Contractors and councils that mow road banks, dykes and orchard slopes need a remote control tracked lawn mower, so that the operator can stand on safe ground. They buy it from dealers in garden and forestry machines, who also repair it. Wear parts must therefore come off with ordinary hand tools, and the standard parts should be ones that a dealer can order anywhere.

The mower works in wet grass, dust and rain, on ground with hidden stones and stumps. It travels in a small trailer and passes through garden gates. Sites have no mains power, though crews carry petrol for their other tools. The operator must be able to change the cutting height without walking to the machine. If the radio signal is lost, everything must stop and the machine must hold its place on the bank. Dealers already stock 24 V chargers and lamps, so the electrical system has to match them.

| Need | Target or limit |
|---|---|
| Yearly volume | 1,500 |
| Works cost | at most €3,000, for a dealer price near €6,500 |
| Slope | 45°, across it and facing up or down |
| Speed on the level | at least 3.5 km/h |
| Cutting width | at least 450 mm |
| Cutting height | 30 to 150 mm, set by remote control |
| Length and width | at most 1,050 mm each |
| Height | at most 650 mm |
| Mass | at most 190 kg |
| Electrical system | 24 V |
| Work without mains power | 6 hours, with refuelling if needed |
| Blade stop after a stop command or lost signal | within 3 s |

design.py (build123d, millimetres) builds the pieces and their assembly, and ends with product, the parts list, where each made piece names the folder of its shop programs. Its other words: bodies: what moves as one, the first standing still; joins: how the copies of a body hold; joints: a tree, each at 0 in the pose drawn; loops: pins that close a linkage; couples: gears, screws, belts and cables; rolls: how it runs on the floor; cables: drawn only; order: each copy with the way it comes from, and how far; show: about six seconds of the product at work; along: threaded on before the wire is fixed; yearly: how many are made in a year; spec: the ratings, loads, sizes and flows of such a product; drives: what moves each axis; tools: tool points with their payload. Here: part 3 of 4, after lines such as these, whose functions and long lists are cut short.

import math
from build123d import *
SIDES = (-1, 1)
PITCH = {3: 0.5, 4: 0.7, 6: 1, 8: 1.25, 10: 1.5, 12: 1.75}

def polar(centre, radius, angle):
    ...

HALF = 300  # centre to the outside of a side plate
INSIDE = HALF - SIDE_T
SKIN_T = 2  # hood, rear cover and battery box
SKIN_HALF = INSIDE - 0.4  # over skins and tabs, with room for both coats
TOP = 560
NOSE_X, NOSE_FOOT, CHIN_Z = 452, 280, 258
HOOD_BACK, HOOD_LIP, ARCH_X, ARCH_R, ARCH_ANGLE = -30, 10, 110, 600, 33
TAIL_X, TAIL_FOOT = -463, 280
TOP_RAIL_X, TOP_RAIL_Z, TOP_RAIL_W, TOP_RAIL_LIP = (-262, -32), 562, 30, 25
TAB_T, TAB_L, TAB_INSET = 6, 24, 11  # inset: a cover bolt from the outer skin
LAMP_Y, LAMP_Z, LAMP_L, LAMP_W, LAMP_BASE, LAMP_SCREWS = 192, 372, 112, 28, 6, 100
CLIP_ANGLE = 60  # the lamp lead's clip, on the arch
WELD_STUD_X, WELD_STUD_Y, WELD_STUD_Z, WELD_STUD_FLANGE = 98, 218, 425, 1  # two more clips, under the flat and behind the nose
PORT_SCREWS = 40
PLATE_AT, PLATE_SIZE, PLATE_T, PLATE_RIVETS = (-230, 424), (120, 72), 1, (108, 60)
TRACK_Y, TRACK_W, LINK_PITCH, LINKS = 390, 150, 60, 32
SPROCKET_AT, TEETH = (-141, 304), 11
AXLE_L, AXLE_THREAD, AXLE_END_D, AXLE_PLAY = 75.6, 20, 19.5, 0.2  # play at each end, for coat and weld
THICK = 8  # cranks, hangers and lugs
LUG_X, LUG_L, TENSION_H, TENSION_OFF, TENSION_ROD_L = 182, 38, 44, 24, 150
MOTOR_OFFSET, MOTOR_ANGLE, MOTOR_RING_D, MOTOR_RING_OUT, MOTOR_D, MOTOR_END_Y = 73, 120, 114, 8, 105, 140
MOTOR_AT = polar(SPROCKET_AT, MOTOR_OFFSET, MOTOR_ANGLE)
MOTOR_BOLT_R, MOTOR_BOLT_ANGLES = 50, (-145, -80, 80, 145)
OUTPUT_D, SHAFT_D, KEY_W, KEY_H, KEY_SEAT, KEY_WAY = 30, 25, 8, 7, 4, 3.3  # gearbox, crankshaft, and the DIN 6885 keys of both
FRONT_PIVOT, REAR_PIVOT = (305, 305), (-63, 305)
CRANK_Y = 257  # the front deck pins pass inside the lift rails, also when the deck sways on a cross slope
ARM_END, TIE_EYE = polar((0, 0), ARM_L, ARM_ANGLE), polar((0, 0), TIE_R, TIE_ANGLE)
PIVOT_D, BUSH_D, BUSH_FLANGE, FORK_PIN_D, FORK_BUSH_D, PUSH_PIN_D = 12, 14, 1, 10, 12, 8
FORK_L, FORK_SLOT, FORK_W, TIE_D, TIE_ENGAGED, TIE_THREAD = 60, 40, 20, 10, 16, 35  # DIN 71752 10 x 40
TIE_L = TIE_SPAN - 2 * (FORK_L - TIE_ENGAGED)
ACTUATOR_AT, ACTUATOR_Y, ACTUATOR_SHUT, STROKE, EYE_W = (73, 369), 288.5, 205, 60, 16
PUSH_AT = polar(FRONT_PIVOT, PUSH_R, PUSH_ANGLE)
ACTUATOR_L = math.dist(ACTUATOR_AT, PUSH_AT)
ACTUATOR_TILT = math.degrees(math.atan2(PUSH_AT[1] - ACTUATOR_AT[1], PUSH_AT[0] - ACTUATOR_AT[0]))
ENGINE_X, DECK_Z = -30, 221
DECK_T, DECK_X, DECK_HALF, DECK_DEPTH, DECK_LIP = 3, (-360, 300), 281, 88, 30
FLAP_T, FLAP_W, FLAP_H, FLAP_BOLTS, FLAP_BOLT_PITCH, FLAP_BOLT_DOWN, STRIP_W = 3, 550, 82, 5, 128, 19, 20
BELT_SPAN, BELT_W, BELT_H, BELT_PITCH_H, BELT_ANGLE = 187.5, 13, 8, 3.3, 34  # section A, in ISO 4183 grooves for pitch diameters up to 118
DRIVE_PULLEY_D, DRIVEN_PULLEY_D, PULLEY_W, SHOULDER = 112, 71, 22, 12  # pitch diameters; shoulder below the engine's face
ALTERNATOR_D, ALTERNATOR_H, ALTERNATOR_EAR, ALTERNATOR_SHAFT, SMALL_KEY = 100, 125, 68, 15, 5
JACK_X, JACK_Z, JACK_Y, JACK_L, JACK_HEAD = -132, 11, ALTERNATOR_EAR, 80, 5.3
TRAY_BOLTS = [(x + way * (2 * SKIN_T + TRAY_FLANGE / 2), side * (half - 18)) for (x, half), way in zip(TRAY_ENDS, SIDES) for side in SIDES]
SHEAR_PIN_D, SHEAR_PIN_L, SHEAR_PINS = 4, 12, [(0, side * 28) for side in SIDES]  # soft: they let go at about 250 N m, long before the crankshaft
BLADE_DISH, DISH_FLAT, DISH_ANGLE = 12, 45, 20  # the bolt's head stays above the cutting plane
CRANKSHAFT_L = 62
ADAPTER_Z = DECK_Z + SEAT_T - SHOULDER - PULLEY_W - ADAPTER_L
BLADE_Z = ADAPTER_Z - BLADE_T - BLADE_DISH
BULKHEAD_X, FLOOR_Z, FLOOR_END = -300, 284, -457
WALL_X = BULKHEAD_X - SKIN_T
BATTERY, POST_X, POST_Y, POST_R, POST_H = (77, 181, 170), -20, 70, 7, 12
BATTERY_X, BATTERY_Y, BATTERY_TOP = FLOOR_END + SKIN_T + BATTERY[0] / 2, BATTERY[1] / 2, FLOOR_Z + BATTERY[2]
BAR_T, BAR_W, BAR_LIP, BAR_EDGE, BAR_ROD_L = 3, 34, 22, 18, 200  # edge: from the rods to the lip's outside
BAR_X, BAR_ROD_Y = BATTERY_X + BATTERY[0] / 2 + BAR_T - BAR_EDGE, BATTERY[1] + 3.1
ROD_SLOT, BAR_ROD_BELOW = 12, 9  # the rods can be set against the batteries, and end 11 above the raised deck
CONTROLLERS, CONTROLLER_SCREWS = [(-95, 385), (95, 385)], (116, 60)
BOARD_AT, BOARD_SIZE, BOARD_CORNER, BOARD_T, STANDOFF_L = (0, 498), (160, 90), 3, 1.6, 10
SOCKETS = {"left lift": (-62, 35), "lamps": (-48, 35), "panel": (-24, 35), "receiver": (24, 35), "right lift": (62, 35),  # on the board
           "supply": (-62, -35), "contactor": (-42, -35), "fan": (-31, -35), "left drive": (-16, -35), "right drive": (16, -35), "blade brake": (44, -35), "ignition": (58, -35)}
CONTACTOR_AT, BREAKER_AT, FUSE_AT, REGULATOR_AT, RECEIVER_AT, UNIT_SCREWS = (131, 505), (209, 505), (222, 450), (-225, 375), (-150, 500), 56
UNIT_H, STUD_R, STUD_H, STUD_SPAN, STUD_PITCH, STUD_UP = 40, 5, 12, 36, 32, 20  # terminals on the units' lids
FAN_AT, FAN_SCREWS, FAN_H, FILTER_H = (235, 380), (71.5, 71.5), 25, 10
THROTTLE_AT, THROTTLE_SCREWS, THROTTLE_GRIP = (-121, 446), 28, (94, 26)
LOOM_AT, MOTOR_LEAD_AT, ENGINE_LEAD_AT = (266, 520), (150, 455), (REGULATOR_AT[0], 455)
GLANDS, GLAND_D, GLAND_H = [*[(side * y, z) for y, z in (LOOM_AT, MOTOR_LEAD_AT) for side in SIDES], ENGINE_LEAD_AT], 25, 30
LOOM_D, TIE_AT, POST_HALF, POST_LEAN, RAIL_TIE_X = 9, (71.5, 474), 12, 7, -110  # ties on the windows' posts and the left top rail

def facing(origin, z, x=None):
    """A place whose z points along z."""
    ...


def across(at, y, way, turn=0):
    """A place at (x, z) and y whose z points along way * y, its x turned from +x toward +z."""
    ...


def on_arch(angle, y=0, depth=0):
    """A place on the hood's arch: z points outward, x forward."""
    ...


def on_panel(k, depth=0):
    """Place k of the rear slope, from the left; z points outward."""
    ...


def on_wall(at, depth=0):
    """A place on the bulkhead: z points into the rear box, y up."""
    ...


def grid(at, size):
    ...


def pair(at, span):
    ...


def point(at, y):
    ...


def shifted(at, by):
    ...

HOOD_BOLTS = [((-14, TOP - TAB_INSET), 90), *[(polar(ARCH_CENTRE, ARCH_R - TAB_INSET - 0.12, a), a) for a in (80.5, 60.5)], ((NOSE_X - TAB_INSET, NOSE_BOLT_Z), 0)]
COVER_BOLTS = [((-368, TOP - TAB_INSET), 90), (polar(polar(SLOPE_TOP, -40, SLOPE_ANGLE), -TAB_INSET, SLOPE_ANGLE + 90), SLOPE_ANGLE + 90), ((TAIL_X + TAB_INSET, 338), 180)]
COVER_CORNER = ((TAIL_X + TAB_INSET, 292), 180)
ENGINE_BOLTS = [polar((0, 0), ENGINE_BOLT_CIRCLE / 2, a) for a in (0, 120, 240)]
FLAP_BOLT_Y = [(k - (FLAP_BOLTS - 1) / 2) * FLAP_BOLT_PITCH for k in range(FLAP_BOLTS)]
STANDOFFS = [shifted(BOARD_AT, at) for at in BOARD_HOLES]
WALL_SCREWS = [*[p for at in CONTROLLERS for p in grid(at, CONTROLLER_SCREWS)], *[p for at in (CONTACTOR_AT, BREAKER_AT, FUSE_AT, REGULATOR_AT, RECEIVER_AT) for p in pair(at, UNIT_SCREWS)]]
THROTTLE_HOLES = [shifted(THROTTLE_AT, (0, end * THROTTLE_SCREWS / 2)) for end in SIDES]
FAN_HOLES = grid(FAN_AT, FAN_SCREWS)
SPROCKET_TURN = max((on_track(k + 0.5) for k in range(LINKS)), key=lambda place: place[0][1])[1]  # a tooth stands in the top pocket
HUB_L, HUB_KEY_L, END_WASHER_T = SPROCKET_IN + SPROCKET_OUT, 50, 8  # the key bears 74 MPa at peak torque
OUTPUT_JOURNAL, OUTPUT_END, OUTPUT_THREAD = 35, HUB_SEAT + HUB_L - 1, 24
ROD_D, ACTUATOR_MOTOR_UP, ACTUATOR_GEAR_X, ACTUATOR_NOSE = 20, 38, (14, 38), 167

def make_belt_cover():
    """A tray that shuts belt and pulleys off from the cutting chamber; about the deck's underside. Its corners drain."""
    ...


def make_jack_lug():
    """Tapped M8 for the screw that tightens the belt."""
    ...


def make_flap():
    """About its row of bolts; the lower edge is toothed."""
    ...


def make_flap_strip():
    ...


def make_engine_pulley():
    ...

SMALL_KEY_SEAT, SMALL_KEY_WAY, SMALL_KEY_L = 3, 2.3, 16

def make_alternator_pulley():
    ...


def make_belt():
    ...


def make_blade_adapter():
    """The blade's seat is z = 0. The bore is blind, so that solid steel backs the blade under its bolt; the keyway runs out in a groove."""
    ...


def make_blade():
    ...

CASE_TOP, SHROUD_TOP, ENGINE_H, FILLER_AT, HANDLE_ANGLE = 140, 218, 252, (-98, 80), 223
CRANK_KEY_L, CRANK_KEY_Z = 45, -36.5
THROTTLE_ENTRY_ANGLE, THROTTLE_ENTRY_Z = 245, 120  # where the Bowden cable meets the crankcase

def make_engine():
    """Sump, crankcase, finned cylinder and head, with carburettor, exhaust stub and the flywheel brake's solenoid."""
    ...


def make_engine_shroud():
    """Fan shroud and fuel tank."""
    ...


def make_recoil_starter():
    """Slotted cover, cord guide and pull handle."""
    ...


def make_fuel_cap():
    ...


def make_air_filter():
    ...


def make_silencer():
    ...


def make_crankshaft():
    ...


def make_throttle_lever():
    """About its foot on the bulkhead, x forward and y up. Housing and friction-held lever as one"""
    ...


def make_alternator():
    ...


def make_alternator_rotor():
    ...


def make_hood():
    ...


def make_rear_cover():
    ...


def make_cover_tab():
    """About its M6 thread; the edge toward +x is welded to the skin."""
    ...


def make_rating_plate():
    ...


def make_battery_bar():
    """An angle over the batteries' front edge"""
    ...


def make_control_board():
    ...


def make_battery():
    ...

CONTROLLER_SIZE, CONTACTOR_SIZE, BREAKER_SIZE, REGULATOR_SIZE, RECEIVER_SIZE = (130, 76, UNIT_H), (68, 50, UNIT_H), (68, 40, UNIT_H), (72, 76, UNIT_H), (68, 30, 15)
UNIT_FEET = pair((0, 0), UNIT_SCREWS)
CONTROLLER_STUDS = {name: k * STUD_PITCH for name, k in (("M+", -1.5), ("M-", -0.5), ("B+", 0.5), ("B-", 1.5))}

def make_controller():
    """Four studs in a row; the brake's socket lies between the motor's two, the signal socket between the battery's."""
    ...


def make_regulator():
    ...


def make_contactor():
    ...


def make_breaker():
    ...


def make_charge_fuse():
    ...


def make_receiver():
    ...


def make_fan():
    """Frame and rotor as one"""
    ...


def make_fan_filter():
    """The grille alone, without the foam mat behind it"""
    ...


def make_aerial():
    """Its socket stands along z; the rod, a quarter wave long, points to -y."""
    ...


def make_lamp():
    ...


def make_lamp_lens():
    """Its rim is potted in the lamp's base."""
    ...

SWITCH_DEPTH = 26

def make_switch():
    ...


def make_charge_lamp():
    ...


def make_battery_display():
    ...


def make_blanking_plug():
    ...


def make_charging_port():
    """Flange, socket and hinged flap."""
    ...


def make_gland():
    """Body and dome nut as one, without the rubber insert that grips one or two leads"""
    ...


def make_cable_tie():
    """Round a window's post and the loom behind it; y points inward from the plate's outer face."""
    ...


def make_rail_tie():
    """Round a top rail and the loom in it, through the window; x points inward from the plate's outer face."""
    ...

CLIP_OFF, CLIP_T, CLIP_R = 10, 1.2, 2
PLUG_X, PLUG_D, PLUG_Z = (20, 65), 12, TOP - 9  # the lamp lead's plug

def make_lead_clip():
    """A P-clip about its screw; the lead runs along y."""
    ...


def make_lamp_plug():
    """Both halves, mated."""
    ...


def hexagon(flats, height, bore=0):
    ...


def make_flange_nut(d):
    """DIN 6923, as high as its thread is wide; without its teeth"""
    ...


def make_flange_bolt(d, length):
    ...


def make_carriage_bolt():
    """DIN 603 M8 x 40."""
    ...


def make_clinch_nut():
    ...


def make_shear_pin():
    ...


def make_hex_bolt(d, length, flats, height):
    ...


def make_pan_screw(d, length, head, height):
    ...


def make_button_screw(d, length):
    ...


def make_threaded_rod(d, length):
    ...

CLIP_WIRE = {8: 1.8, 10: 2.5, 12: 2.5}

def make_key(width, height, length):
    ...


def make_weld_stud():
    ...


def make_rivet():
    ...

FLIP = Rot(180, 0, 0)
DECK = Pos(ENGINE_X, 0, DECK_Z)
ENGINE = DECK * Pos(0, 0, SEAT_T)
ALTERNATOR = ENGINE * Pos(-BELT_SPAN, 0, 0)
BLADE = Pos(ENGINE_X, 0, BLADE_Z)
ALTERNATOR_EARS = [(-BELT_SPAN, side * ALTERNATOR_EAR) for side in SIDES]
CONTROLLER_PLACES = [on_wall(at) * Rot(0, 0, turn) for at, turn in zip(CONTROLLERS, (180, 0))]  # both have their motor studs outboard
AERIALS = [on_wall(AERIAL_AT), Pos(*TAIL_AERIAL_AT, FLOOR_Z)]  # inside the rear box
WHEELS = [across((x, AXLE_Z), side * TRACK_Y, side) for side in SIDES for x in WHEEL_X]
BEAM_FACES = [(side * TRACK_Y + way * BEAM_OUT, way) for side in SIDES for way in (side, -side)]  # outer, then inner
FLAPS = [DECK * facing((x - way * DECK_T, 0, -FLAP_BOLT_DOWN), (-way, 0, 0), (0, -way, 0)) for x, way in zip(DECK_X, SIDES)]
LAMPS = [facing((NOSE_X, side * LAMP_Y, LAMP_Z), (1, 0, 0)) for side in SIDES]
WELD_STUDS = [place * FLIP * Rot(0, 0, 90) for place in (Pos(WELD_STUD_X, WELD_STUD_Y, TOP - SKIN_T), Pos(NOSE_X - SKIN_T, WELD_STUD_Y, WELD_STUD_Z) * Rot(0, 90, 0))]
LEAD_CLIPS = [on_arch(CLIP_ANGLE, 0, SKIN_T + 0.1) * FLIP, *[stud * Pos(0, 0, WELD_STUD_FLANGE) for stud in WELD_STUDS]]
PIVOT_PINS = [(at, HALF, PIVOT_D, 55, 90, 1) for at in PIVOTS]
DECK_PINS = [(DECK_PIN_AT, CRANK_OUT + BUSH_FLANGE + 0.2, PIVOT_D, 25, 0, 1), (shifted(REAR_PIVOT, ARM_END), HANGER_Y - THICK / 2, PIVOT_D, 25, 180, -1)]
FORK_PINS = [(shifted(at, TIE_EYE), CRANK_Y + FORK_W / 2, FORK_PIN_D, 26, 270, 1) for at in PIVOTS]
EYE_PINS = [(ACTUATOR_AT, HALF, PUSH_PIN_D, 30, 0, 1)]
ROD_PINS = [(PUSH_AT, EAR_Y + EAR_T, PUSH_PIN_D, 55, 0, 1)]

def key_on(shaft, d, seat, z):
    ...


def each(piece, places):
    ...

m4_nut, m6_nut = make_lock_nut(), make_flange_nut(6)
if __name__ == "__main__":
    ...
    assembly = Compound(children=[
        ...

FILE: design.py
        ENGINE * facing((JACK_X, JACK_Y, JACK_Z), (1, 0, 0)) * make_jack_lug(),  # Jack lug-1
        ENGINE * facing((11 + JACK_HEAD - BELT_SPAN, JACK_Y, JACK_Z), (-1, 0, 0)) * make_hex_bolt(8, JACK_L, 13, JACK_HEAD),  # Jack screw-1
        ENGINE * facing((JACK_X + THICK / 2, JACK_Y, JACK_Z), (1, 0, 0)) * hexagon(13, 4, 8),  # Jack nut-1
        *each(make_flap(), FLAPS),  # Flap
        *each(make_flap_strip(), [flap * Pos(0, 0, FLAP_T) for flap in FLAPS]),  # Flap strip
        *each(make_flange_bolt(6, 16), [flap * Pos(y, 0, -DECK_T) * FLIP for flap in FLAPS for y in FLAP_BOLT_Y]),  # Flap bolt
        *each(m6_nut, [flap * Pos(y, 0, FLAP_T + DECK_T) for flap in FLAPS for y in FLAP_BOLT_Y]),  # Flap nut
        ENGINE * make_engine(),  # Engine-1
        ENGINE * make_engine_shroud(),  # Engine shroud-1
        ENGINE * make_recoil_starter(),  # Recoil starter-1
        ENGINE * Pos(*FILLER_AT, SHROUD_TOP + 4) * make_fuel_cap(),  # Fuel cap-1
        ENGINE * make_air_filter(),  # Air filter-1
        ENGINE * make_silencer(),  # Silencer-1
        ENGINE * make_crankshaft(),  # Crankshaft-1
        *each(make_flange_bolt(8, 25), [DECK * Pos(*at, -DECK_T) * FLIP for at in ENGINE_BOLTS]),  # Engine bolt
        across((BULKHEAD_X, THROTTLE_AT[1]), THROTTLE_AT[0], -1) * make_throttle_lever(),  # Throttle lever-1
        *each(make_pan_screw(4, 10, 8, 3.1), [on_wall(at) for at in THROTTLE_HOLES]),  # Throttle screw
        key_on(ENGINE, SHAFT_D, KEY_SEAT, CRANK_KEY_Z) * make_key(KEY_W, KEY_H, CRANK_KEY_L),  # Crankshaft key-1
        ENGINE * Pos(0, 0, -SHOULDER - PULLEY_W / 2) * make_engine_pulley(),  # Engine pulley-1
        Pos(ENGINE_X, 0, ADAPTER_Z) * make_blade_adapter(),  # Blade adapter-1
        BLADE * make_blade(),  # Blade-1
        BLADE * Pos(0, 0, BLADE_DISH) * FLIP * make_flange_bolt(10, 35),  # Blade bolt-1
        *each(make_shear_pin(), [BLADE * Pos(*at, BLADE_DISH) for at in SHEAR_PINS]),  # Shear pin
        ALTERNATOR * make_alternator(),  # Alternator-1
        *each(make_carriage_bolt(), [DECK * Pos(*at, -DECK_T) * FLIP for at in ALTERNATOR_EARS]),  # Ear bolt
        *each(make_flange_nut(8), [ENGINE * Pos(*at, 20) for at in ALTERNATOR_EARS]),  # Ear nut
        ALTERNATOR * make_alternator_rotor(),  # Alternator rotor-1
        key_on(ALTERNATOR, ALTERNATOR_SHAFT, SMALL_KEY_SEAT, -SHOULDER - PULLEY_W / 2) * make_key(SMALL_KEY, SMALL_KEY, SMALL_KEY_L),  # Alternator key-1
        ALTERNATOR * Pos(0, 0, -SHOULDER - PULLEY_W / 2) * make_alternator_pulley(),  # Alternator pulley-1
        ALTERNATOR * Pos(0, 0, -SHOULDER - PULLEY_W) * FLIP * make_flange_nut(12),  # Alternator nut-1
        ENGINE * Pos(0, 0, -SHOULDER - PULLEY_W / 2) * make_belt(),  # Belt-1
        DECK * Pos(0, 0, -DECK_T) * make_belt_cover(),  # Belt cover-1
        *each(make_clinch_nut(), [DECK * Pos(*at) for at in TRAY_BOLTS]),  # Belt cover nut
        *each(make_flange_bolt(6, 10), [DECK * Pos(*at, -DECK_T - SKIN_T) * FLIP for at in TRAY_BOLTS]),  # Belt cover bolt
        Location() * make_hood(),  # Hood-1
        Location() * make_rear_cover(),  # Rear cover-1
        *each(make_cover_tab(), [across(at, side * (SKIN_HALF - TAB_T / 2), -1, turn) for at, turn in (*HOOD_BOLTS, *COVER_BOLTS, COVER_CORNER) for side in SIDES]),  # Cover tab
        *each(make_flange_bolt(6, 10), [across(at, side * HALF, side) for at, _ in (*HOOD_BOLTS, *COVER_BOLTS) for side in SIDES]),  # Cover bolt
        *each(make_button_screw(6, 10), [across(COVER_CORNER[0], side * HALF, side) for side in SIDES]),  # Corner screw
        *each(make_lamp(), LAMPS),  # Lamp
        *each(make_lamp_lens(), LAMPS),  # Lamp lens
        *each(make_pan_screw(4, 16, 8, 3.1), [lamp * Pos(side * LAMP_SCREWS / 2, 0, LAMP_BASE) for lamp in LAMPS for side in SIDES]),  # Lamp screw
        *each(m4_nut, [lamp * Pos(side * LAMP_SCREWS / 2, 0, -SKIN_T) * FLIP for lamp in LAMPS for side in SIDES]),  # Lamp nut
        *each(make_weld_stud(), WELD_STUDS),  # Weld stud
        *each(make_lead_clip(), LEAD_CLIPS),  # Lead clip
        LEAD_CLIPS[0] * Pos(0, 0, 2 * CLIP_T) * make_pan_screw(4, 12, 8, 3.1),  # Clip screw-1
        *each(m4_nut, [on_arch(CLIP_ANGLE), *[clip * Pos(0, 0, 2 * CLIP_T) for clip in LEAD_CLIPS[1:]]]),  # Clip nut
        facing((PLUG_X[0], WELD_STUD_Y + CLIP_OFF, PLUG_Z), (1, 0, 0)) * make_lamp_plug(),  # Lamp plug-1
        on_panel(0) * make_battery_display(),  # Battery display-1
        on_panel(0, SKIN_T) * FLIP * hexagon(27, 4, 22),  # Display nut-1
        on_panel(1) * make_charge_lamp(),  # Charge lamp-1
        *each(make_switch(), [on_panel(k) for k in (2, 3, 5)]),  # Panel switch
        on_panel(4) * make_blanking_plug(),  # Blanking plug-1
        *each(hexagon(19, 3, 16), [on_panel(k, SKIN_T) * FLIP for k in range(1, 6)]),  # Panel nut
        on_panel(6) * make_charging_port(),  # Charging port-1
        *each(make_pan_screw(4, 12, 8, 3.1), [on_panel(6, -3) * Pos(0, side * PORT_SCREWS / 2) for side in SIDES]),  # Port screw
        *each(m4_nut, [on_panel(6, SKIN_T) * Pos(0, side * PORT_SCREWS / 2) * FLIP for side in SIDES]),  # Port nut
        facing((TAIL_X, *PLATE_AT), (-1, 0, 0)) * make_rating_plate(),  # Rating plate-1
        *each(make_rivet(), [facing((TAIL_X - PLATE_T, *at), (-1, 0, 0)) for at in grid(PLATE_AT, PLATE_RIVETS)]),  # Plate rivet
        *each(make_battery(), [Pos(BATTERY_X, side * BATTERY_Y, FLOOR_Z) for side in SIDES]),  # Battery
        Pos(BAR_X, 0, BATTERY_TOP) * make_battery_bar(),  # Battery bar-1
        *each(make_threaded_rod(6, BAR_ROD_L), [Pos(BAR_X, side * BAR_ROD_Y, FLOOR_Z - BAR_ROD_BELOW + BAR_ROD_L) for side in SIDES]),  # Battery rod
        *each(m6_nut, [Pos(BAR_X, side * BAR_ROD_Y) * end for end in (Pos(0, 0, FLOOR_Z - SKIN_T) * FLIP, Pos(0, 0, BATTERY_TOP + BAR_T)) for side in SIDES]),  # Battery nut
        *each(make_controller(), CONTROLLER_PLACES),  # Motor controller
        on_wall(CONTACTOR_AT) * make_contactor(),  # Contactor-1
        on_wall(BREAKER_AT) * make_breaker(),  # Breaker-1
        on_wall(FUSE_AT) * make_charge_fuse(),  # Charge fuse-1
        on_wall(REGULATOR_AT) * make_regulator(),  # Regulator-1
        on_wall(RECEIVER_AT) * make_receiver(),  # Receiver-1
        on_wall(FAN_AT) * make_fan(),  # Fan-1
        on_wall(FAN_AT, -SKIN_T) * FLIP * make_fan_filter(),  # Fan filter-1
        *each(make_pan_screw(4, 45, 8, 3.1), [on_wall(at, -SKIN_T - FILTER_H) * FLIP for at in FAN_HOLES]),  # Fan screw
        *each(m4_nut, [on_wall(at, FAN_H) for at in FAN_HOLES]),  # Fan nut
        *each(make_pan_screw(4, 10, 8, 3.1), [on_wall(at, -SKIN_T) * FLIP for at in WALL_SCREWS]),  # Unit screw
        on_wall(BOARD_AT, STANDOFF_L) * make_control_board(),  # Control board-1
        *each(hexagon(5.5, STANDOFF_L, 3), [on_wall(at) for at in STANDOFFS]),  # Standoff
        *each(make_pan_screw(3, 6, 5.6, 2.4), [place for at in STANDOFFS for place in (on_wall(at, -SKIN_T) * FLIP, on_wall(at, STANDOFF_L + BOARD_T))]),  # Board screw
        *each(make_aerial(), [place * Pos(0, 0, -SKIN_T) * FLIP for place in AERIALS]),  # Aerial
        *each(hexagon(9, 2.5, 6), AERIALS),  # Aerial nut
        *each(make_gland(), [on_wall(at, -SKIN_T) * FLIP for at in GLANDS]),  # Gland
        *each(hexagon(32, 6, GLAND_D), [on_wall(at) for at in GLANDS]),  # Gland nut
        *each(make_cable_tie(), [facing((TIE_AT[0], side * HALF, TIE_AT[1]), [-side * v for v in point(polar((0, 0), 1, 90 - POST_LEAN), 0)], point(polar((0, 0), 1, -POST_LEAN), 0)) for side in SIDES]),  # Cable tie
        facing((RAIL_TIE_X, HALF, 0), (-1, 0, 0), (0, -1, 0)) * make_rail_tie(),  # Rail tie-1
    ])

RED, BLACK, ZINC, YELLOW = "#cf1728 paint", "black paint", "zinc steel", "#c9b158 zinc steel"
S235, S355, DC01 = "mild steel S235", "structural steel S355", "steel DC01"
GEARED_MOTOR = "geared DC motor 24 V 1000 W, 3000 rpm, offset spur gearbox 27:1 on ball bearings, with lip seal and 8 N m spring-applied brake"
ACTUATOR = "electric linear actuator 24 V 50 W, 1500 N, 10 mm/s, stroke 60, self-locking to 3000 N static, with end switches, IP65"
PETROL_ENGINE = "vertical-shaft petrol engine 225 cc, 5.5 kW at 3600 rpm, governed to 2800 rpm, shaft 25 x 62, with spring-applied flywheel brake held off by a 24 V solenoid, recoil starter, tank, air filter and silencer"
GENERATOR = "permanent-magnet alternator 28 V 1500 W, three-phase"
WORK_LAMP = "LED lamp 24 V 6 W, 112 x 28, IP67"


def n(piece, *numbers):
    """The names of copies."""
    return [f"{piece}-{k}" for k in numbers or (1,)]


def span(piece, first, last):
    return n(piece, *range(first, last + 1))


def thread(d, start, end, male=False, pitch=None):
    return {"male": male, "d": d, "pitch": pitch or PITCH[d], "from": list(start), "to": list(end)}


def tapped(d, places, z0, z1):
    return [thread(d, (*at, z0), (*at, z1)) for at in places]


def made(material, finish, folder=None, **more):
    return {"folder": folder, "material": material, "finish": finish, **more}


def bought(name, material, finish, grams, **more):
    return {"bought": name, "material": material, "finish": finish, "grams": grams, **more}


def flange_bolt(d, length, finish=ZINC):
    name = f"hex flange bolt M{d} x {length}, class 8.8, zinc plated, DIN 6921, with thread lock patch"
    return bought(name, "steel, class 8.8", finish, round(d * d * (length + 3 * d) * 0.006, 1), threads=[thread(d, (0, 0, -2 * PITCH[d]), (0, 0, -length), True)])


def flange_nut(d):
    return bought(f"flange nut DIN 6923 M{d}, serrated, class 8, zinc plated", "steel, class 8", ZINC, round(d ** 3 * 0.015, 1), threads=tapped(d, [(0, 0)], 0, d))


def clevis_pin(rows):
    d, length = rows[0][2:4]
    return bought(f"clevis pin ISO2341 B {d} x {length}, zinc-plated", "free-cutting steel", ZINC, round(d * d * (length + d) * 0.006, 1))


def r_clip(pin):
    return bought(f"R-clip {CLIP_WIRE[pin]} mm for a {pin} mm pin, DIN11024, zinc-plated", "spring steel", ZINC, round(CLIP_WIRE[pin] ** 3 * 0.22, 1), flexible=True)


def parallel_key(w, h, length):
    return bought(f"parallel key DIN6885 A {w} x {h} x {length}, steel C45", "steel C45", "bright steel", round(w * h * length * 0.0074, 1))


def barrel(d, length=14):
    return [thread(d, (0, 0, 0), (0, 0, -length), True, 1)]


def panel_nut(d, height):
    return bought(f"panel nut M{d} x 1", "nickel brass", "nickel", round(d * height * 0.06, 1), threads=[thread(d, (0, 0, 0), (0, 0, height), pitch=1)])


PIECES = {
    "Side plate right": made(S355, RED), "Side plate left": made(S355, RED), "Motor plate": made(S355, RED),
    "Side post": made(S355, RED), "Rest lug": made(S235, RED), "Lift rail": made(S355, RED), "Cross member": made(S355, RED), "Pivot sleeve": made(S235, RED), "Actuator bracket": made(S235, RED),
    "Battery box": made(DC01, RED), "Track beam right": made(S355, RED), "Track beam left": made(S355, RED), "Beam web": made(S355, RED), "Gusset": made(S355, RED),
    "Front gusset": made(S355, RED), "Axle seat": made(S235, RED), "Axle guide": made(S235, RED), "Lug brace": made(S235, RED), "Tension lug": made(S235, RED), "Tension yoke": made(S235, RED),
    "Yoke end": made(S235, RED, threads=tapped(12, [(0, TENSION_OFF)], -THICK / 2, THICK / 2)),
    "Wheel": made("cast iron", BLACK),
    "Axle": made("steel C45", ZINC, threads=[thread(8, (0, 0, end * AXLE_L / 2), (0, 0, end * (AXLE_L / 2 - AXLE_THREAD))) for end in SIDES]),
    "Sprocket": made("ductile iron", BLACK),
    "Front crank": made(S355, RED), "Rear crank": made(S355, RED), "Crank boss": made(S235, RED), "Crank ear": made(S235, RED), "Torsion tube": made(S235, RED),
    "Tie rod": made(S235, "blackened steel", threads=[thread(TIE_D, (0, 0, end * TIE_L / 2), (0, 0, end * (TIE_L / 2 - TIE_THREAD)), True) for end in SIDES]),
    "Deck": made(S235, RED), "Deck ring": made(S235, RED), "Engine plate": made(S235, RED), "Deck rib": made(S235, RED), "Hanger": made(S235, RED), "Belt cover": made(DC01, RED),
    "Jack lug": made(S235, RED, threads=tapped(8, [(0, 0)], -THICK / 2, THICK / 2)),
    "Flap": made("rubber EPDM", "black rubber"), "Flap strip": made(S235, ZINC),
    "Engine pulley": made("steel C45", ZINC), "Alternator pulley": made("steel C45", ZINC),
    "Blade adapter": made("steel C45", ZINC),
    "Blade": made("alloy steel 42CrMo4", BLACK),
    "Hood": made(DC01, RED), "Rear cover": made(DC01, RED),
    "Cover tab": made(S235, RED, threads=tapped(6, [(0, 0)], -TAB_T / 2, TAB_T / 2)),
    "Rating plate": made("aluminium 5052-H32", "#2a2a2c paint"), "Battery bar": made(S235, ZINC), "Control board": made("FR4", "green"),
    "Track": bought("rubber track 150 x 60 x 32, endless steel cords", "rubber", "#26272a rubber", 9000),
    "Gearbox": bought(GEARED_MOTOR, "cast aluminium", "#4a4b4e paint", 2100, threads=tapped(8, [polar((0, 0), MOTOR_BOLT_R, a) for a in MOTOR_BOLT_ANGLES], 0, 22)),
    "Track motor": bought(GEARED_MOTOR, "steel", BLACK, 4400),
    "Output shaft": bought(GEARED_MOTOR, "steel", "steel", 500, threads=tapped(10, [(0, 0)], OUTPUT_END, OUTPUT_END - OUTPUT_THREAD)),
    "Actuator": bought(ACTUATOR, "aluminium and zinc", "aluminium", 760), "Actuator cap": bought(ACTUATOR, "PA6", "black plastic", 10), "Actuator rod": bought(ACTUATOR, "stainless steel", "stainless steel", 200),
    "Engine": bought(PETROL_ENGINE, "cast aluminium", "aluminium", 11500, threads=tapped(8, ENGINE_BOLTS, 0, 20)),
    "Engine shroud": bought(PETROL_ENGINE, "HDPE", "#c4121f plastic", 1300), "Recoil starter": bought(PETROL_ENGINE, "PA6", "#2b2b2d plastic", 700),
    "Fuel cap": bought(PETROL_ENGINE, "PA6", "#2b2b2d plastic", 40), "Air filter": bought(PETROL_ENGINE, "PP", "#2b2b2d plastic", 360), "Silencer": bought(PETROL_ENGINE, "steel", BLACK, 1000),
    "Crankshaft": bought(PETROL_ENGINE, "forged steel", "steel", 1100, threads=tapped(10, [(0, 0)], -CRANKSHAFT_L, 30 - CRANKSHAFT_L)),
    "Alternator": bought(GENERATOR, "cast aluminium", "aluminium", 2700),
    "Alternator rotor": bought(GENERATOR, "steel", "steel", 1300, threads=[thread(12, (0, 0, 1 - SHOULDER - PULLEY_W), (0, 0, -15 - SHOULDER - PULLEY_W), True)]),
    "Belt": bought("raw-edge cogged V-belt AX 25, 13 x 8, inside length 635", "rubber", "black rubber", 70),
    "Throttle lever": bought("throttle lever with T-grip, friction-held, with Bowden cable", "PA6-GF30", "black plastic", 70, threads=[thread(4, (0, y, 0), (10, y, 0)) for y, _ in pair((0, 0), THROTTLE_SCREWS)]),
    "Bearing inner ring": {"bought": "BEARING 6204 2RS"}, "Bearing outer ring": {"bought": "BEARING 6204 2RS"},
    "Circlip": bought("bore circlip DIN 472 47 x 1.75, groove 49.5 x 1.85", "spring steel", "blackened spring steel", 6.5, flexible=True),
    "Tension rod": bought("threaded rod M12 x 150, DIN 976, unplated", S235, "blackened steel", 110, threads=[thread(12, (0, 0, 0), (0, 0, -TENSION_ROD_L), True)]),
    "Tension nut": {"bought": "ISO4032 M12", "finish": "blackened steel"},
    "Axle bolt": flange_bolt(8, 20, YELLOW), "Sprocket bolt": flange_bolt(10, 30), "Engine bolt": flange_bolt(8, 25), "Belt cover bolt": flange_bolt(6, 10),
    "Blade bolt": flange_bolt(10, 35), "Cover bolt": flange_bolt(6, 10, YELLOW), "Flap bolt": flange_bolt(6, 16, YELLOW),
    "Flap nut": flange_nut(6), "Battery nut": flange_nut(6), "Alternator nut": flange_nut(12), "Ear nut": flange_nut(8),
    "Motor bolt": bought("button head screw M8 x 25, class 10.9, zinc plated, ISO 7380, with thread lock patch", "steel, class 10.9", ZINC, 11,
                         threads=[thread(8, (0, 0, -2 * PITCH[8]), (0, 0, -25), True)]),  # low heads, for the deck's sides to pass
    "Ear bolt": bought("carriage bolt M8 x 40, DIN 603, class 4.6, zinc plated", "zinc steel", ZINC, 19.6, threads=[thread(8, (0, 0, -18), (0, 0, -40), True)]),
    "Belt cover nut": {"bought": "CLINCH M6"}, "Shear pin": {"bought": "ISO2338 4x12"}, "Throttle screw": {"bought": "ISO7045 M4x10"},
    "Sprocket washer": bought("shaft end washer, 42 across, 8 thick, for M10, zinc plated", "steel", ZINC, 82),
    "Sprocket key": parallel_key(KEY_W, KEY_H, HUB_KEY_L), "Crankshaft key": parallel_key(KEY_W, KEY_H, CRANK_KEY_L), "Alternator key": parallel_key(SMALL_KEY, SMALL_KEY, SMALL_KEY_L),
    "Crank bush": bought("flanged plain bush 12 x 14 x 9, flange 20, plastic", "filled pa6 with solid lubricant", "dark grey plastic", 0.7),
    "Fork bush": bought("flanged plain bush 10 x 12 x 7, flange 18, plastic", "filled pa6 with solid lubricant", "dark grey plastic", 0.5),
    "Pivot pin": clevis_pin(PIVOT_PINS), "Deck pin": clevis_pin(DECK_PINS), "Fork pin": clevis_pin(FORK_PINS), "Eye pin": clevis_pin(EYE_PINS), "Rod pin": clevis_pin(ROD_PINS),
    "Pivot clip": r_clip(PIVOT_D), "Deck clip": r_clip(PIVOT_D), "Fork clip": r_clip(FORK_PIN_D), "Eye clip": r_clip(PUSH_PIN_D), "Rod clip": r_clip(PUSH_PIN_D),
    "Pivot shim": bought("shim ring DIN 988 12 x 18 x 1", "steel", "steel", 1),
    "Fork": bought("fork end DIN 71752 10 x 40, M10, zinc plated", "steel", YELLOW, 110, threads=[thread(TIE_D, (FORK_L, 0, 0), (FORK_SLOT, 0, 0))]),
    "Fork nut": {"bought": "ISO4035 M10"}, "Jack screw": {"bought": "ISO4017 M8x80"}, "Jack nut": {"bought": "ISO4035 M8"},
    "Corner screw": {"bought": "ISO7380 M6x10", "finish": ZINC}, "Unit screw": {"bought": "ISO7045 M4x10"}, "Board screw": {"bought": "ISO7045 M3x6"},  # set with thread lock
    "Lamp screw": {"bought": "ISO7045 M4x16"}, "Clip screw": {"bought": "ISO7045 M4x12"}, "Port screw": {"bought": "ISO7045 M4x12"}, "Fan screw": {"bought": "ISO7045 M4x45"},
    "Lamp nut": {"bought": "ISO10511 M4"}, "Clip nut": {"bought": "ISO10511 M4", "finish": "blackened steel"}, "Port nut": {"bought": "ISO10511 M4"}, "Fan nut": {"bought": "ISO10511 M4"},
    "Battery rod": {"bought": "ROD M6x200"},
    "Weld stud": bought("weld stud M4 x 10, ISO 13918 PT, steel 4.8, copper plated", S235, "copper plated steel", 0.9, threads=[thread(4, (0, 0, 2), (0, 0, 10), True)]),
    "Plate rivet": bought("blind rivet 3 x 6, dome, aluminium, grip 1.5 to 3.5", "aluminium", "aluminium", 0.2, set=True),
    "Standoff": bought("brass spacer M3 x 10, hexagon 5.5, tapped through", "brass", "brass", 1.7, threads=tapped(3, [(0, 0)], 0, STANDOFF_L)),
    "Gland": bought("cable gland M25 x 1.5, cable 9 to 17 mm, nylon, IP68", "PA6", "black plastic", 19, threads=[thread(GLAND_D, (0, 0, 0), (0, 0, -9), True, 1.5)]),
    "Gland nut": bought("gland locknut M25 x 1.5, nylon", "PA6", "black plastic", 2.8, threads=[thread(GLAND_D, (0, 0, 0), (0, 0, 6), pitch=1.5)]),
    "Cable tie": bought("black nylon cable tie, 3.6 wide", "PA6", "black plastic", 0.5, flexible=True),
    "Rail tie": bought("black nylon cable tie, 3.6 wide", "PA6", "black plastic", 0.6, flexible=True),
    "Lead clip": bought("black nylon P-clip for a 4 mm lead, M4 eye", "PA6", "black plastic", 0.55),
    "Lamp plug": bought("inline plug and socket, 2 pins, keyed, 3 A, IP67", "PA6", "black plastic", 8),
    "Lamp": bought(WORK_LAMP, "aluminium", "black plastic", 50), "Lamp lens": bought(WORK_LAMP, "PC", "#c9ccd0 plastic", 14),
    "Battery display": bought("round panel voltmeter 22 mm, 6 to 60 V", "PC", "#8c1420 plastic", 18, threads=barrel(22)),
    "Charge lamp": bought("signal lamp 16 mm, LED 24 V", "stainless steel 304", "stainless steel", 12, threads=barrel(16)),
    "Panel switch": bought("panel push button 16 mm, latching, changeover, flush, 3 A, IP65", "stainless steel 304", "stainless steel", 16, threads=barrel(16)),
    "Blanking plug": bought("blanking plug M16 x 1", "PA6", "dark grey plastic", 3, threads=barrel(16, 8)),
    "Panel nut": panel_nut(16, 3), "Display nut": panel_nut(22, 4), "Aerial nut": panel_nut(6, 2.5),
    "Charging port": bought("charging socket with flap, 3 pins, 24 V 10 A, fused", "PA6", "black plastic", 25),

    "Battery": bought("sealed lead-acid battery 12 V 24 Ah, 181 x 77 x 170", "ABS and lead", "black plastic", 6000),
    "Motor controller": bought("H-bridge motor controller 24 V 60 A, 100 A peak, with current limit and brake output", "aluminium", "aluminium", 480, threads=tapped(4, grid((0, 0), CONTROLLER_SCREWS), 0, 10)),
    "Contactor": bought("DC contactor 24 V 200 A, normally open", "PA6-GF30", "black plastic", 400, threads=tapped(4, UNIT_FEET, 0, 10)),
    "Breaker": bought("thermal DC circuit breaker 150 A, panel mount, with sealed reset button and a 10 A fused tap", "PBT-GF30", "black plastic", 130, threads=tapped(4, UNIT_FEET, 0, 10)),
    "Charge fuse": bought("bolt-down fuse 80 A 32 V in its holder", "PBT-GF30", "black plastic", 60, threads=tapped(4, UNIT_FEET, 0, 10)),
    "Regulator": bought("three-phase rectifier-regulator 55 A, 27.3 V float, temperature-compensated", "aluminium", "aluminium", 350, threads=tapped(4, UNIT_FEET, 0, 10)),
    "Receiver": bought("radio receiver 2.4 GHz, 6 channels, 5 V, for two aerials, with fail-safe, sold as a set with its paired hand transmitter", "ABS", "black plastic", 20, threads=tapped(4, UNIT_FEET, 0, 10)),
    "Aerial": bought("right-angle stub aerial 2.4 GHz with bulkhead socket", "TPE", "black plastic", 9, threads=barrel(6, 10)),
    "Fan": bought("axial fan 80 x 80 x 25, 24 V 2.4 W, 64 m3/h", "PBT-GF30", "black plastic", 74),
    "Fan filter": bought("fan filter 80 mm, grille with foam mat, IP44", "ABS", "black plastic", 22),
}
for name, piece in PIECES.items():
    if "folder" in piece:
        piece["folder"] = name.lower().replace(" ", "_")

X, Y, Z = [1, 0, 0], [0, 1, 0], [0, 0, 1]
HANDS = list(zip(("right", "left"), SIDES, (1, 2)))
WHEEL_NAMES = [f"{hand} {place} wheel" for hand, _, _ in HANDS for place in ("rear", "middle", "front")]
ROD_WAY = [math.cos(math.radians(ACTUATOR_TILT)), 0, math.sin(math.radians(ACTUATOR_TILT))]
ROD_RANGE = [round(ACTUATOR_SHUT - ACTUATOR_L, 1), round(ACTUATOR_SHUT + STROKE - ACTUATOR_L, 1)]  # cut heights 10 to 180
ENGINE_PARTS = [f"{name}-1" for name in ("Engine", "Engine shroud", "Recoil starter", "Fuel cap", "Air filter", "Silencer")]
DECK_WELDMENT = ["Deck-1", "Deck ring-1", "Engine plate-1", "Jack lug-1", *n("Deck rib", 1, 2), *span("Hanger", 1, 4)]


def hinge(name, on, at, axis=Y, **more):
    return {"name": name, "type": "hinge", "on": on, "moves": name, "at": at, "axis": axis, **more}


BODIES = {
    "frame": ["Side plate right-1"],
    "front crank": [*n("Front crank", 1, 2), *n("Crank boss", 1, 2), *n("Crank ear", 1, 2), "Torsion tube-1", *n("Crank bush", 1, 2, 5, 6), *n("Fork bush", 1, 3), *n("Rod pin", 1, 2), *n("Rod clip", 1, 2)],
    "deck": [*DECK_WELDMENT, *ENGINE_PARTS, "Alternator-1", "Belt-1", "Jack screw-1", "Jack nut-1", *span("Engine bolt", 1, 3), *n("Ear bolt", 1, 2), *n("Ear nut", 1, 2),
             "Belt cover-1", *span("Belt cover nut", 1, 4), *span("Belt cover bolt", 1, 4), *n("Flap", 1, 2), *n("Flap strip", 1, 2),
             *span("Flap bolt", 1, 10), *span("Flap nut", 1, 10), *span("Deck pin", 1, 4), *span("Deck clip", 1, 4)],
    "blade": ["Crankshaft-1", "Crankshaft key-1", "Engine pulley-1", "Blade adapter-1", "Blade-1", "Blade bolt-1", *n("Shear pin", 1, 2)],
    "alternator": ["Alternator rotor-1", "Alternator key-1", "Alternator pulley-1", "Alternator nut-1"],
    **{name: [f"Wheel-{k}", *n("Bearing outer ring", 2 * k - 1, 2 * k), *n("Circlip", 2 * k - 1, 2 * k)] for k, name in enumerate(WHEEL_NAMES, 1)},
}
JOINTS = [
    hinge("front crank", "frame", point(FRONT_PIVOT, 0)),
    hinge("deck", "front crank", point(shifted(FRONT_PIVOT, ARM_END), 0)),
    hinge("blade", "deck", [ENGINE_X, 0, BLADE_Z], [0, 0, -1]),
    hinge("alternator", "deck", [ENGINE_X - BELT_SPAN, 0, DECK_Z], [0, 0, -1]),
    *[hinge(name, "frame", list(place.position)) for name, place in zip(WHEEL_NAMES, WHEELS)],
]
COUPLES = [{"follows": "alternator", "drive": "blade", "between": ["Alternator pulley-1", "Engine pulley-1"], "belt": "Belt-1"}]
DRIVES = [{"joint": "blade", "by": ["Engine-1", "Crankshaft-1"], "rated": 14.5, "peak": 14.5, "speed": 2800 * 6, "brake": True}]  # 6 N m on the flywheel stops the blade within 2 s
LOOPS = []
for hand, side, k in HANDS:
    BODIES |= {
        f"{hand} sprocket": [f"{name}-{k}" for name in ("Sprocket", "Output shaft", "Sprocket key", "Sprocket washer", "Sprocket bolt")],
        f"{hand} rear crank": [f"Rear crank-{k}", *n("Crank bush", 4 * k - 1, 4 * k), f"Fork bush-{2 * k}"],
        f"{hand} tie rod": [f"Tie rod-{k}", *[copy for name in ("Fork", "Fork nut", "Fork pin", "Fork clip") for copy in n(name, 2 * k - 1, 2 * k)]],
        f"{hand} actuator": [f"Actuator-{k}", f"Actuator cap-{k}"],
        f"{hand} lift": [f"Actuator rod-{k}"],
    }
    JOINTS += [
        hinge(f"{hand} sprocket", "frame", point(SPROCKET_AT, side * TRACK_Y)),
        hinge(f"{hand} rear crank", "frame", point(REAR_PIVOT, side * CRANK_Y)),
        hinge(f"{hand} tie rod", "front crank", point(shifted(FRONT_PIVOT, TIE_EYE), side * CRANK_Y)),
        hinge(f"{hand} actuator", "frame", point(ACTUATOR_AT, side * ACTUATOR_Y)),
        {"name": f"{hand} lift", "type": "slide", "on": f"{hand} actuator", "moves": f"{hand} lift", "at": point(PUSH_AT, side * ACTUATOR_Y), "axis": ROD_WAY, "range": ROD_RANGE},
    ]
    LOOPS += [
        {"between": [f"{hand} lift", "front crank"], "at": point(PUSH_AT, side * ACTUATOR_Y), "axis": Y},
        {"between": [f"{hand} tie rod", f"{hand} rear crank"], "at": point(shifted(REAR_PIVOT, TIE_EYE), side * CRANK_Y), "axis": Y},
        {"between": ["deck", f"{hand} rear crank"], "at": point(shifted(REAR_PIVOT, ARM_END), side * CRANK_Y), "axis": Y},
    ]
    COUPLES += [{"follows": WHEEL_NAMES[w - 1], "drive": f"{hand} sprocket", "between": [f"Wheel-{w}", f"Sprocket-{k}"], "belt": f"Track-{k}"} for w in range(3 * k - 2, 3 * k + 1)]
    DRIVES += [
        {"joint": f"{hand} sprocket", "by": [f"Gearbox-{k}", f"Output shaft-{k}"], "rated": 69, "peak": 140, "speed": 610, "brake": True},  # 3.2 N m x 27 x 0.8; 4 km/h
        {"joint": f"{hand} lift", "by": [f"Actuator-{k}", f"Actuator rod-{k}"], "rated": 1500, "peak": 1500, "speed": 10, "brake": True},  # no brake, but a self-locking screw
    ]


def joined(how, piece, *others):
    return [[piece, other, how] for other in others]


def axle_stops(face):
    return [*n("Axle seat", 2 * face - 1, 2 * face), f"Axle guide-{face}"]


# MIG fillet welds, stitched along the sheets; the studs are welded by capacitor discharge
JOINS = [
    *joined("weld", "Deck-1", "Deck ring-1", "Engine plate-1", *span("Hanger", 1, 4)), ["Engine plate-1", "Jack lug-1", "weld"],
    *[join for rib in n("Deck rib", 1, 2) for join in joined("weld", rib, "Deck-1", "Engine plate-1")], *joined("weld", "Deck rib-2", *n("Hanger", 1, 3)),
    *joined("press", "Deck-1", *span("Belt cover nut", 1, 4)), *joined("press", "Blade adapter-1", *n("Shear pin", 1, 2)),
    *joined("weld", "Torsion tube-1", *n("Front crank", 1, 2), *n("Crank ear", 1, 2)),
    *joined("weld", "Hood-1", *span("Cover tab", 1, 8), *n("Weld stud", 1, 2)), *joined("weld", "Rear cover-1", *span("Cover tab", 9, 16)),
    ["Battery box-1", "Cross member-2", "weld"],
    *[[f"Yoke end-{k}", f"{other}-{k}", "weld"] for k in range(1, 5) for other in ("Tension yoke", "Tension rod")],
    *[[f"Bearing outer ring-{k}", f"Wheel-{(k + 1) // 2}", "press"] for k in range(1, 13)],
    *[[f"Cable tie-{k}", f"Side plate {hand}-1", "tie"] for hand, _, k in HANDS], ["Rail tie-1", "Side plate left-1", "tie"],
]
for hand, side, k in HANDS:
    JOINS += [
        *joined("weld", f"Side plate {hand}-1", f"Lift rail-{k}", "Cross member-1", "Cross member-2", "Battery box-1", f"Track beam {hand}-1", *n("Gusset", 2 * k - 1, 2 * k)),
        *joined("weld", f"Side plate {hand}-1", f"Front gusset-{k}", f"Side post-{k}", *span("Rest lug", 3 * k - 2, 3 * k)), [f"Side post-{k}", f"Lift rail-{k}", "weld"],
        *joined("weld", f"Track beam {hand}-1", f"Front gusset-{k}", f"Lug brace-{k}", *axle_stops(2 * k - 1)), *joined("weld", f"Beam web-{k}", *axle_stops(2 * k)),
        [f"Lug brace-{k}", f"Tension lug-{2 * k - 1}", "weld"], [f"Front crank-{k}", f"Crank boss-{k}", "weld"],
        *joined("weld", f"Motor plate-{k}", f"Side plate {hand}-1", f"Lift rail-{k}", "Battery box-1"),
        *joined("weld", f"Lift rail-{k}", "Cross member-1", f"Actuator bracket-{k}", *n("Pivot sleeve", 2 * k - 1, 2 * k)),
        *joined("weld", f"Track beam {hand}-1", f"Beam web-{k}", f"Tension lug-{2 * k - 1}", *n("Gusset", 2 * k - 1, 2 * k)), [f"Beam web-{k}", f"Tension lug-{2 * k}", "weld"],
        *joined("press", f"Front crank-{k}", *n("Crank bush", 4 * k - 3, 4 * k - 2), f"Fork bush-{2 * k - 1}"),
        *joined("press", f"Rear crank-{k}", *n("Crank bush", 4 * k - 1, 4 * k), f"Fork bush-{2 * k}"),
    ]


def put(copies, way=None, travel=40, **more):
    return {"put": [copies] if isinstance(copies, str) else copies, **({"from": list(way), "travel": travel} if way else {}), **more}


def group(name, *steps):
    return {"group": name, "steps": list(steps)}


def out(side):
    return [0, side, 0]


BACK, BELOW = [-1, 0, 0], [0, 0, -1]
PANEL_OUT = list(on_panel(0).z_axis.direction)
PANEL_IN = [-v for v in PANEL_OUT]
CLIP_OUT = list(on_arch(CLIP_ANGLE).z_axis.direction)


def clip_in(copy, rows, row=0):
    """An R-clip comes from the side of its loop."""
    return put(copy, point(polar((0, 0), -1, rows[row][4]), 0), 30)


def side_frame(hand, side, k):
    return [
        group(f"{hand} web", put(f"Beam web-{k}"), put(axle_stops(2 * k), out(side)), put(f"Tension lug-{2 * k}", out(-side))),
        group(f"{hand} beam", put(f"Track beam {hand}-1"), put(axle_stops(2 * k - 1), out(-side)), put(f"@{hand} web", BELOW, 110), put(f"Tension lug-{2 * k - 1}", out(side)), put(f"Lug brace-{k}", out(side))),
        group(f"{hand} rail", put(f"Lift rail-{k}"), put(n("Pivot sleeve", 2 * k - 1, 2 * k), out(-side)), put(f"Actuator bracket-{k}", Z)),
        group(f"{hand} frame", put(f"Side plate {hand}-1"), put(f"@{hand} beam", out(side)), put([*n("Gusset", 2 * k - 1, 2 * k), f"Front gusset-{k}"], out(side), 140),
              put([f"Motor plate-{k}", f"Side post-{k}", *span("Rest lug", 3 * k - 2, 3 * k)], out(-side)), put(f"@{hand} rail", out(-side))),
    ]


def wheel_steps(k):
    side = SIDES[k > 3]
    rings = lambda j: [f"Bearing inner ring-{j}", f"Bearing outer ring-{j}"]
    return [group(f"wheel {k}", put(f"Wheel-{k}"), put(rings(2 * k), out(-side), 30), put(f"Circlip-{2 * k}", out(-side), 15),
                  put(f"Axle-{k}", out(side), 70), put(rings(2 * k - 1), out(side), 40), put(f"Circlip-{2 * k - 1}", out(side), 30)),
            put(f"@wheel {k}", BELOW, 130)]


def tensioner(k, way):
    return [group(f"tensioner {k}", put(f"Tension yoke-{k}"), put(f"Yoke end-{k}", BACK, 20), put(f"Tension rod-{k}", BACK, 20), put(f"Tension nut-{k}", BACK, 80)),
            put(f"@tensioner {k}", X, 80), put(f"Tension nut-{k + 4}", BACK, 60), put(span("Axle bolt", 3 * k - 2, 3 * k), path=[[0, way * 45, 0], [0, 0, -130]])]


def track_drive(hand, side, k):
    return [put([f"Gearbox-{k}", f"Track motor-{k}", f"Output shaft-{k}"], out(side), 180), put(span("Motor bolt", 4 * k - 3, 4 * k), out(-side), 30),
            put(f"Sprocket key-{k}", point(polar((0, 0), 1, SPROCKET_TURN), 0), 15), put(f"Sprocket-{k}", out(side), 60), put(f"Sprocket washer-{k}", out(side), 20), put(f"Sprocket bolt-{k}", out(side), 30)]


def linkage(hand, side, k):
    ends = (2 * k - 1, 2 * k)
    return [put(f"Deck pin-{ends[0]}", out(side), 70), put(f"Deck pin-{ends[1]}", out(-side), 30), *[clip_in(f"Deck clip-{j}", DECK_PINS, row) for row, j in enumerate(ends)],
            group(f"{hand} tie", put(f"Tie rod-{k}"), *[put(f"{name}-{j}", way, 40) for name in ("Fork nut", "Fork") for j, way in zip(ends, (X, BACK))]),
            put(f"@{hand} tie", Z, 40), put(n("Fork pin", *ends), out(side), 30), *[clip_in(f"Fork clip-{j}", FORK_PINS) for j in ends]]


ORDER = [
    *side_frame(*HANDS[0]), *side_frame(*HANDS[1]),
    put("@right frame"), put("Cross member-1", X, 60), put("Battery box-1", out(1), 20), put("Cross member-2", Z, 300), put("@left frame", out(1), 60),
    *[step for k in range(1, 7) for step in wheel_steps(k)],
    *[step for k, (_, way) in enumerate(BEAM_FACES, 1) for step in tensioner(k, way)],
    put(["Motor controller-1", "Motor controller-2", "Contactor-1", "Breaker-1", "Charge fuse-1", "Regulator-1", "Receiver-1", "Fan-1"], BACK, 200), put(span("Unit screw", 1, len(WALL_SCREWS)), X, 20),
    put("Fan filter-1", X, 20), put(span("Fan screw", 1, 4), X, 50), put(span("Fan nut", 1, 4), BACK, 15),
    put(span("Standoff", 1, 6), BACK, 30), put(span("Board screw", 1, 12)[::2], X, 15), put("Control board-1", BACK, 200), put(span("Board screw", 1, 12)[1::2], BACK, 15),
    put("Throttle lever-1", X, 20), put(n("Throttle screw", 1, 2), BACK, 15), put("Aerial-2", BELOW, 20), put("Aerial nut-2", Z, 15),
    put("Aerial-1", X, 20), put("Aerial nut-1", BACK, 15), put(span("Gland", 1, len(GLANDS)), X, 35), put(span("Gland nut", 1, len(GLANDS)), BACK, 15),
    *[step for hand in HANDS for step in track_drive(*hand)],
    put("Battery-1", Z, 300), put("Battery-2", Z, 300), put("Battery bar-1", Z, 120), put(n("Battery rod", 1, 2), Z, 300), put(n("Battery nut", 1, 2), BELOW, 20), put(n("Battery nut", 3, 4), Z, 120),
    group("front crank", put("Torsion tube-1"), *[put(f"{name}-{k}", out(side), 60) for name in ("Front crank", "Crank boss", "Crank ear") for _, side, k in HANDS],
          *[put([*n("Crank bush", 4 * k - 3, 4 * k - 2), f"Fork bush-{2 * k - 1}"], out(side), 12) for _, side, k in HANDS]),
    put("@front crank", out(1), 650, turn={"at": point(shifted(FRONT_PIVOT, (55, 59)), 0), "axis": Y, "angle": 53}),  # through the window
    *[step for hand, side, k in HANDS for step in (
        group(f"{hand} rear crank", put(f"Rear crank-{k}"), put([*n("Crank bush", 4 * k - 1, 4 * k), f"Fork bush-{2 * k}"], out(side), 12)), put(f"@{hand} rear crank", out(-side), 150),
        put(n("Pivot pin", 2 * k - 1, 2 * k), out(side), 60), put(n("Pivot shim", 2 * k - 1, 2 * k), out(-side), 15), *[clip_in(f"Pivot clip-{j}", PIVOT_PINS) for j in (2 * k - 1, 2 * k)])],
    group("deck", put("Deck-1"), put("Deck ring-1", BELOW, 100), put("Engine plate-1", Z), put(["Jack lug-1", *span("Hanger", 1, 4)], Z), put(n("Deck rib", 1, 2), Z), put(span("Belt cover nut", 1, 4), Z, 15),
          *[step for k, way in ((1, X), (2, BACK)) for step in (put(f"Flap-{k}", BELOW, 90), put(f"Flap strip-{k}", BELOW, 90), put(span("Flap nut", 5 * k - 4, 5 * k), BELOW, 90), put(span("Flap bolt", 5 * k - 4, 5 * k), [-way[0], 0, 0], 25))],
          put("Jack nut-1", Z, 40), put("Jack screw-1", BACK, 90), put(["Alternator-1", "Alternator rotor-1"], Z, 70), put(n("Ear bolt", 1, 2), BELOW, 45), put(n("Ear nut", 1, 2), Z, 20),
          put([*ENGINE_PARTS, "Crankshaft-1"], Z, 200), put(span("Engine bolt", 1, 3), BELOW, 30),
          put(["Crankshaft key-1", "Alternator key-1"], X, 15), put(["Engine pulley-1", "Alternator pulley-1"], BELOW, 90), put("Alternator nut-1", BELOW, 30),
          put("Belt-1", in_place="wound"),  # endless: laid in with the alternator swung forward
          put("Belt cover-1", BELOW, 90), put(span("Belt cover bolt", 1, 4), BELOW, 20), group("adapter", put("Blade adapter-1"), put(n("Shear pin", 1, 2), BELOW, 15)),
          put("@adapter", BELOW, 60), put("Blade-1", BELOW, 30), put("Blade bolt-1", BELOW, 40)),
    put("@deck", BELOW, 520),
    *[step for hand in HANDS for step in linkage(*hand)],
    *[step for _, side, k in HANDS for step in (put([f"Actuator-{k}", f"Actuator cap-{k}", f"Actuator rod-{k}"], path=[[0, 0, 46], [35, 0, 0], [0, side * 60, 0]]),
                                                put([f"Eye pin-{k}", f"Rod pin-{k}"], out(side), 60), clip_in(f"Eye clip-{k}", EYE_PINS), clip_in(f"Rod clip-{k}", ROD_PINS))],
    put(n("Track", 1, 2), in_place="wound"),  # endless: worked on sideways with the front axle 40 back, then tensioned
    put([*n("Cable tie", 1, 2), "Rail tie-1"], in_place="tied"),
    group("hood", put("Hood-1"), *[put(n("Cover tab", *range(k, 9, 2)), out(side), 15) for _, side, k in HANDS],
          *[put(copy, stud.z_axis.direction, 20) for k, stud in enumerate(WELD_STUDS, 1) for copy in (f"Weld stud-{k}", f"Lead clip-{k + 1}", f"Clip nut-{k + 1}")], put("Lamp plug-1", BELOW, 20),
          *[put([f"Lamp-{k}", f"Lamp lens-{k}"], X, 20) for k in (1, 2)], put(span("Lamp screw", 1, 4), X, 25), put(span("Lamp nut", 1, 4), BACK, 15),
          put("Lead clip-1", [-v for v in CLIP_OUT], 15), put("Clip screw-1", [-v for v in CLIP_OUT], 15), put("Clip nut-1", CLIP_OUT, 15)),
    put("@hood", Z, 300),
    group("rear cover", put("Rear cover-1"), *[put(n("Cover tab", *range(8 + k, 17, 2)), out(side), 15) for _, side, k in HANDS],
          put(["Battery display-1", "Charge lamp-1", *span("Panel switch", 1, 3), "Blanking plug-1", "Charging port-1"], PANEL_OUT), put(["Display nut-1", *span("Panel nut", 1, 5)], PANEL_IN),
          put(n("Port screw", 1, 2), PANEL_OUT, 20), put(n("Port nut", 1, 2), PANEL_IN, 15), put("Rating plate-1", BACK, 10), put(span("Plate rivet", 1, 4), BACK, 15)),
    put("@rear cover", Z, 300),
    *[put([*n("Cover bolt", *range(k, 15, 2)), f"Corner screw-{k}"], out(side), 20) for _, side, k in HANDS],
]


def cable(d, corners, finish="black rubber", deck=(), bend=3.5):
    """A cable along straight runs between corners, bent to a radius of so many d; it may go on to corners that ride on the deck."""
    through = []
    for body, path in (("frame", corners), ("deck", deck)):
        points = [Vector(p) for p in path]
        ways = [(b - a).normalized() for a, b in zip(points, points[1:])]
        for at, before, after in zip(points, ways[:1] + ways, ways + ways[-1:]):
            back = bend * d * math.tan(math.radians(before.get_angle(after)) / 2)
            ends = [(at - before * back, before), (at + after * back, after)] if back > 0.01 else [(at, after)]
            through += [[body, [round(v, 2) for v in p], [round(v, 3) for v in way]] for p, way in ends]
    return {"d": d, "finish": finish, "through": through}


LID_X = WALL_X - UNIT_H
STUD_X, SIGNAL_X, BOARD_X = LID_X - 7, LID_X - 22, WALL_X - STANDOFF_L - BOARD_T  # the planes of the heavy and the light wiring
STUD_Z, POST_Z, OUTER_POST = CONTROLLERS[0][1], BATTERY_TOP + 8, BATTERY_Y + POST_Y
POSTS_X = BATTERY_X + POST_X
MOTOR_PLUS_Y, MOTOR_MINUS_Y, PLUS_Y, MINUS_Y = (CONTROLLERS[1][0] - x for x in CONTROLLER_STUDS.values())  # on both sides
(FUSE_IN, FUSE_Z), (FUSE_OUT, _) = pair(FUSE_AT, STUD_SPAN)
(CONTACTOR_OUT, FEED_Z), (CONTACTOR_IN, _) = pair(CONTACTOR_AT, STUD_SPAN)
(BREAKER_OUT, _), (BREAKER_IN, _) = pair(BREAKER_AT, STUD_SPAN)
(CHARGE_PLUS, CHARGE_Z), (CHARGE_MINUS, _) = pair(REGULATOR_AT, STUD_SPAN)
GLAND_X, PLUG_Y, RED_LEAD = BULKHEAD_X + GLAND_H, WELD_STUD_Y + CLIP_OFF, "red rubber"


def socket(name, pin=0):
    """(y, z) of a socket of the board, or of a place so far to its left."""
    u, v = SOCKETS[name]
    return BOARD_AT[0] - u + pin, BOARD_AT[1] + v


def signal(d, start, end, end_x=LID_X, plane=SIGNAL_X, start_x=BOARD_X, **more):
    """A light lead from the board to a lid, in front of the heavy wiring."""
    return cable(d, [(start_x, *start), (plane, *start), (plane, *end), (end_x, *end)], **more)


def loom(name, side, inward=0):
    """From a socket through the upper gland, under the top rail's lip and along inside it."""
    start, y, z = socket(name), side * (LOOM_AT[0] - inward), LOOM_AT[1]
    rail_y, rail_z = side * (INSIDE - 11 - inward), TOP - 15
    return [(BOARD_X, *start), (SIGNAL_X - 12 - inward, *start), (SIGNAL_X - 12 - inward, y, z), (GLAND_X + 10, y, z), (TOP_RAIL_X[0] + 50, rail_y, z + 4),
            (TOP_RAIL_X[0] + 100, rail_y, rail_z), (HOOD_BACK + 8, rail_y, rail_z)]


def actuator_lead(hand, side):
    y = side * (INSIDE - LOOM_D / 2 - 0.3)
    top, foot = (polar(TIE_AT, rise, 90 - POST_LEAN) for rise in (71, -66))
    return cable(LOOM_D, [*loom(f"{hand} lift", side), (HOOD_BACK + 56, side * (INSIDE - 11), top[1]), point(top, y), point(foot, y), (ACTUATOR_AT[0] + ACTUATOR_GEAR_X[0] + 1, y, foot[1] - 11)])


def motor_leads(side):
    """Both of the motor's leads, side by side through the gland, and the brake's above them."""
    y, z = MOTOR_LEAD_AT
    can, cap = (polar(MOTOR_AT, MOTOR_D / 2 - sunk, 125) for sunk in (4, 6))
    brake_y = side * (MOTOR_PLUS_Y + MOTOR_MINUS_Y) / 2
    return [*[cable(8, [(STUD_X, side * stud, STUD_Z + STUD_R), (STUD_X, side * (y + beside), z), (GLAND_X + 34, side * (y + beside), z), point(can, side * (y + 42 + 2 * beside))], finish)
              for stud, beside, finish in ((MOTOR_PLUS_Y, 4.1, RED_LEAD), (MOTOR_MINUS_Y, -4.1, "black rubber"))],
            cable(4, [(LID_X, brake_y, STUD_Z), (SIGNAL_X + 4, brake_y, STUD_Z), (SIGNAL_X + 4, side * y, z + 5), (GLAND_X + 22, side * y, z + 5), (GLAND_X + 44, side * (y - 14), z + 3), point(cap, side * y)])]


def to_panel(k, side, reach, x, z):
    """A loop to one side, long enough to lift the rear cover off and unplug it, then into device k."""
    back, bend = (on_panel(k, SWITCH_DEPTH + more).position for more in (0, 20))
    return [(x, side * reach, z), (x, side * reach, z - 40), bend, back]


def panel_lead(k):
    start, x = socket("panel", 12 - 4 * k), SIGNAL_X - 26 - 2 * k
    return cable(3.6, [(BOARD_X, *start), (x, *start), *to_panel(k, 1 if k > 3 else -1, 110 + 6 * k, x, start[1] + 8)])


def hanging_lead(d, beside, start, end):
    """Out of the engine gland and down behind the right motor in a loop, 420 long, that pays out as the deck sinks."""
    y, z = ENGINE_LEAD_AT[0] + beside, ENGINE_LEAD_AT[1]
    x, low = ALTERNATOR_X - 40 - beside, ENGINE_Z + 20
    return cable(d, [*start(y, z), (GLAND_X + 42 - beside, y, z), (x + 5, y + 12, 330)], deck=[(x, y + 20, 290), (x, y + 25, low), (x, -105, low), *end])


def throttle_cable():
    """The Bowden cable, 420 long, hangs in one wide loop under the right motor, and bends on 60 or more over the whole lift"""
    x, y, z = BULKHEAD_X + 38, THROTTLE_AT[0], THROTTLE_AT[1] - 44
    lead_up, entry = ((*polar((ENGINE_X, 0), radius, THROTTLE_ENTRY_ANGLE), ENGINE_Z + THROTTLE_ENTRY_Z) for radius in (120, 87))
    return cable(5, [(x, y, z), (x, y, 295), (x + 22, y - 44, 275)], deck=[(ENGINE_X - 75, -170, ENGINE_Z + 75), lead_up, entry], bend=14)


def aerial_lead(beside, *corners):
    y, z = shifted(RECEIVER_AT, (beside, 0))
    return cable(2.5, [*corners, (corners[-1][0], y, z), (WALL_X - RECEIVER_SIZE[2], y, z)])


def lamp_end(side, pin=0):
    return [(NOSE_X - 28, side * LAMP_Y + pin, LAMP_Z), (NOSE_X - 6, side * LAMP_Y + pin, LAMP_Z)]


def through_clip(k, *reaches):
    return [(LEAD_CLIPS[k] * Pos(-CLIP_OFF, reach, CLIP_R + CLIP_T)).position for reach in reaches]
